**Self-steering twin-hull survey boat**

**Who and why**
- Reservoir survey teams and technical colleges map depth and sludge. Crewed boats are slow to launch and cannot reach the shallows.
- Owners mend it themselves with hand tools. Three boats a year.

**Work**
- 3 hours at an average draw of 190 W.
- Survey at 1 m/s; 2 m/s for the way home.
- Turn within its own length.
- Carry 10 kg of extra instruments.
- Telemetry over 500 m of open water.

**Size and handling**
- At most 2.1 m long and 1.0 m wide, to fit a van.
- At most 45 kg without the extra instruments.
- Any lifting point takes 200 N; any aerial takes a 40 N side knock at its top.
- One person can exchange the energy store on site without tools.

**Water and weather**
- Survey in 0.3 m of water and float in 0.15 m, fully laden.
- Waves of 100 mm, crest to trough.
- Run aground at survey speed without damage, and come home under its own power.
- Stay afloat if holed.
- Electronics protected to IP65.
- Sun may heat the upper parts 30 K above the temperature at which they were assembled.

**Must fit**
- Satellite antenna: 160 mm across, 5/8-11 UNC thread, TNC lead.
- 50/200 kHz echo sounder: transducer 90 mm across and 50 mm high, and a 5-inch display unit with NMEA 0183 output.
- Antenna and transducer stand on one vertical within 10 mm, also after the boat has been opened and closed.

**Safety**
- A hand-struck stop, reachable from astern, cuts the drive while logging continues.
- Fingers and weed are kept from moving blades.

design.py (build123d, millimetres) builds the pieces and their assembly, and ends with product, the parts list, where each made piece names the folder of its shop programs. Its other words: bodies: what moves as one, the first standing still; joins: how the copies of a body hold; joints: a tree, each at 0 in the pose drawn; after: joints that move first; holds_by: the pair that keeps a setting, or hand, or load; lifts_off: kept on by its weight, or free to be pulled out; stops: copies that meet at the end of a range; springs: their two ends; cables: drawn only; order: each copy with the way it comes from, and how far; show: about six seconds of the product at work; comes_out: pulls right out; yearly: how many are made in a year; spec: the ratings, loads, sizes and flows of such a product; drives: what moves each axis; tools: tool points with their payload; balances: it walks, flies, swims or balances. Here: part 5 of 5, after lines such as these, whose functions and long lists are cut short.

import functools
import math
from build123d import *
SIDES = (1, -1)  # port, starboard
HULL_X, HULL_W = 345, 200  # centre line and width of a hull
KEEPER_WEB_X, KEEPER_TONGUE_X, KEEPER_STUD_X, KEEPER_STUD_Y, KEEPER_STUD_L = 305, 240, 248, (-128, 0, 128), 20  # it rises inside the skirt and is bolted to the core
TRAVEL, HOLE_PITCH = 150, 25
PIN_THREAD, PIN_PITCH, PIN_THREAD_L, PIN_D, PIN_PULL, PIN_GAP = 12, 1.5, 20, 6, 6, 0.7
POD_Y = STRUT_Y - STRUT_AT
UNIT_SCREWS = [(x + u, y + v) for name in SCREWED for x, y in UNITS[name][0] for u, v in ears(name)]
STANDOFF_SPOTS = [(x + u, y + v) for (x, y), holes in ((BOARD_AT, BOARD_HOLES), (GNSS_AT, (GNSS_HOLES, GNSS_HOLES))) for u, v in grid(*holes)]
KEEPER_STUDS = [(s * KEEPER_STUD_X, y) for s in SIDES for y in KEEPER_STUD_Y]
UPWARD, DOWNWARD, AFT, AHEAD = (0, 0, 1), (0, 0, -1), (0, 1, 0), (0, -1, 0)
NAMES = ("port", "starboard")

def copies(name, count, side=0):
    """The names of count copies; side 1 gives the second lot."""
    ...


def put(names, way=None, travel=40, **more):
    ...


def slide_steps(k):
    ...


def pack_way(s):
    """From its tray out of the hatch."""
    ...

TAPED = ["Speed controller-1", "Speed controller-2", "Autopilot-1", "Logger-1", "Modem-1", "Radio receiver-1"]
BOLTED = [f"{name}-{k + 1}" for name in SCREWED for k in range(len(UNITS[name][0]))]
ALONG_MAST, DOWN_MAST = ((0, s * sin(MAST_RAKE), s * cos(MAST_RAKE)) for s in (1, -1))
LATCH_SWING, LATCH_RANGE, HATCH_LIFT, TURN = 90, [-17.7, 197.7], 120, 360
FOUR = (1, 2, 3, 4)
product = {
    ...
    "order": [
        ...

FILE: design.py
        put(copies("Sealing washer", 4, 2), DOWNWARD), put(copies("Sonar screw", 4), DOWNWARD), put("Transducer-1", DOWNWARD), put("Transducer screw-1", (1, 0, 0)), put("Transducer screw-2", (-1, 0, 0)),
        put("Gland-1", UPWARD),
        *slide_steps(0), *slide_steps(1),
        *[put([f"Mount foot-{n}", f"Mount rubber-{n}", f"Mount head-{n}"], UPWARD, 200) for n in FOUR],
        {"group": "tray", "steps": [
            put("Equipment tray-1"), put("Tray grommet-1", UPWARD), put(copies("Clinch nut", len(UNIT_SCREWS)), DOWNWARD), put(copies("Standoff", len(STANDOFF_SPOTS)), DOWNWARD), put(BOLTED + TAPED, UPWARD),
            put(copies("Unit screw", len(UNIT_SCREWS)), UPWARD), put(["Interface board-1", "GNSS receiver-1"], UPWARD), put(copies("Board screw", len(STANDOFF_SPOTS)), UPWARD)]},
        put("@tray", UPWARD, 200), put(copies("Mount nut", 4), UPWARD, 200),
        *[put(f"Battery pack-{k + 1}", path=pack_way(s)) for k, s in enumerate(SIDES)], put(copies("Strap", 4), in_place="tied"),
        put("Pad gasket-1", UPWARD), put("Mast socket-1", UPWARD), put("Socket insert-1", (1, 0, 0)),
        put(copies("Sealing washer", 4, 1), UPWARD, 20), put(copies("Socket screw", 4), UPWARD, 100), put("Mast-1", ALONG_MAST, 80), put("Mast screw-1", (1, 0, 0)),
        {"group": "mast head", "steps": [put("Telemetry antenna-1"), put("SMA plug-2", DOWN_MAST), put("Mast head-1", DOWN_MAST)]},
        put("@mast head", ALONG_MAST, 50), put("Mast screw-2", (-1, 0, 0)),
        *[{"group": f"{side} keeper", "steps": [put(f"Keeper-{k + 1}"), put(copies("Keeper stud", len(KEEPER_STUD_Y), k), UPWARD)]} for k, side in enumerate(NAMES)],
        {"group": "hatch", "steps": [
            put("Lid core-1"), put(copies("Lid rib", 2), DOWNWARD), *[put(f"@{side} keeper", UPWARD) for side in NAMES],
            *[put(copies(name, len(KEEPER_STUDS)), DOWNWARD) for name in ("Keeper washer", "Keeper nut")], put("Foot packer-1", UPWARD), put("Lid bed-1", in_place="poured"), put("Lid-1", UPWARD),
            put(copies("Locating pin", 2), DOWNWARD), put("Hatch seal-1", DOWNWARD), put("Pole foot-1", UPWARD), put(copies("Sealing washer", 4), UPWARD), put(copies("Foot bolt", 4), UPWARD),
            put(copies("Foot washer", 4), DOWNWARD), put(copies("Foot nut", 4), DOWNWARD), put("Pole-1", UPWARD, 50),
            put("Antenna adapter-1", UPWARD), put(["GNSS antenna-1", "GNSS radome-1"], UPWARD, 60)]},
        put("@hatch", UPWARD, 60), put(copies("Latch spring", 4), UPWARD), put(copies("Latch", 4), UPWARD), put(copies("Latch screw", 4), UPWARD),
    ],
    "show": [
        {"move": {f"{side} pin": PIN_PULL for side in NAMES}, "seconds": 0.4},
        {"move": {f"{side} height": TRAVEL for side in NAMES}, "seconds": 0.9},
        {"move": {f"{side} height": 0 for side in NAMES}, "seconds": 0.9},
        {"move": {f"{side} pin": 0 for side in NAMES}, "seconds": 0.4},
        {"move": {"port propeller": 4 * TURN, "starboard propeller": 4 * TURN}, "seconds": 1.6, "steady": True},
        {"move": {"port propeller": 6 * TURN, "starboard propeller": 2 * TURN}, "seconds": 1, "steady": True},
        {"move": {"port propeller": 9 * TURN, "starboard propeller": 5 * TURN}, "seconds": 1.2, "steady": True},
    ],
    "spec": {
        "grams": 34000,
        "volts": 12.8, "watts": 190, "run_hours": 3, "ip": 65,
        "loads": [{"on": "Bow bar-1", "newtons": 200, "way": [0, 0, 1]}, {"on": "Duct-1", "newtons": 52, "way": [0, -1, 0]}, {"on": "Pod foot-1", "newtons": 200, "way": [0, 0, 1]},
                  {"on": "Handle-1", "newtons": 200, "way": [0, 0, 1]},
                  {"on": "Duct-2", "newtons": 195, "way": [0, 1, 0], "at": [-HULL_X, POD_Y, 0]}],  # aground: the most that the shear screw lets through
    },
}
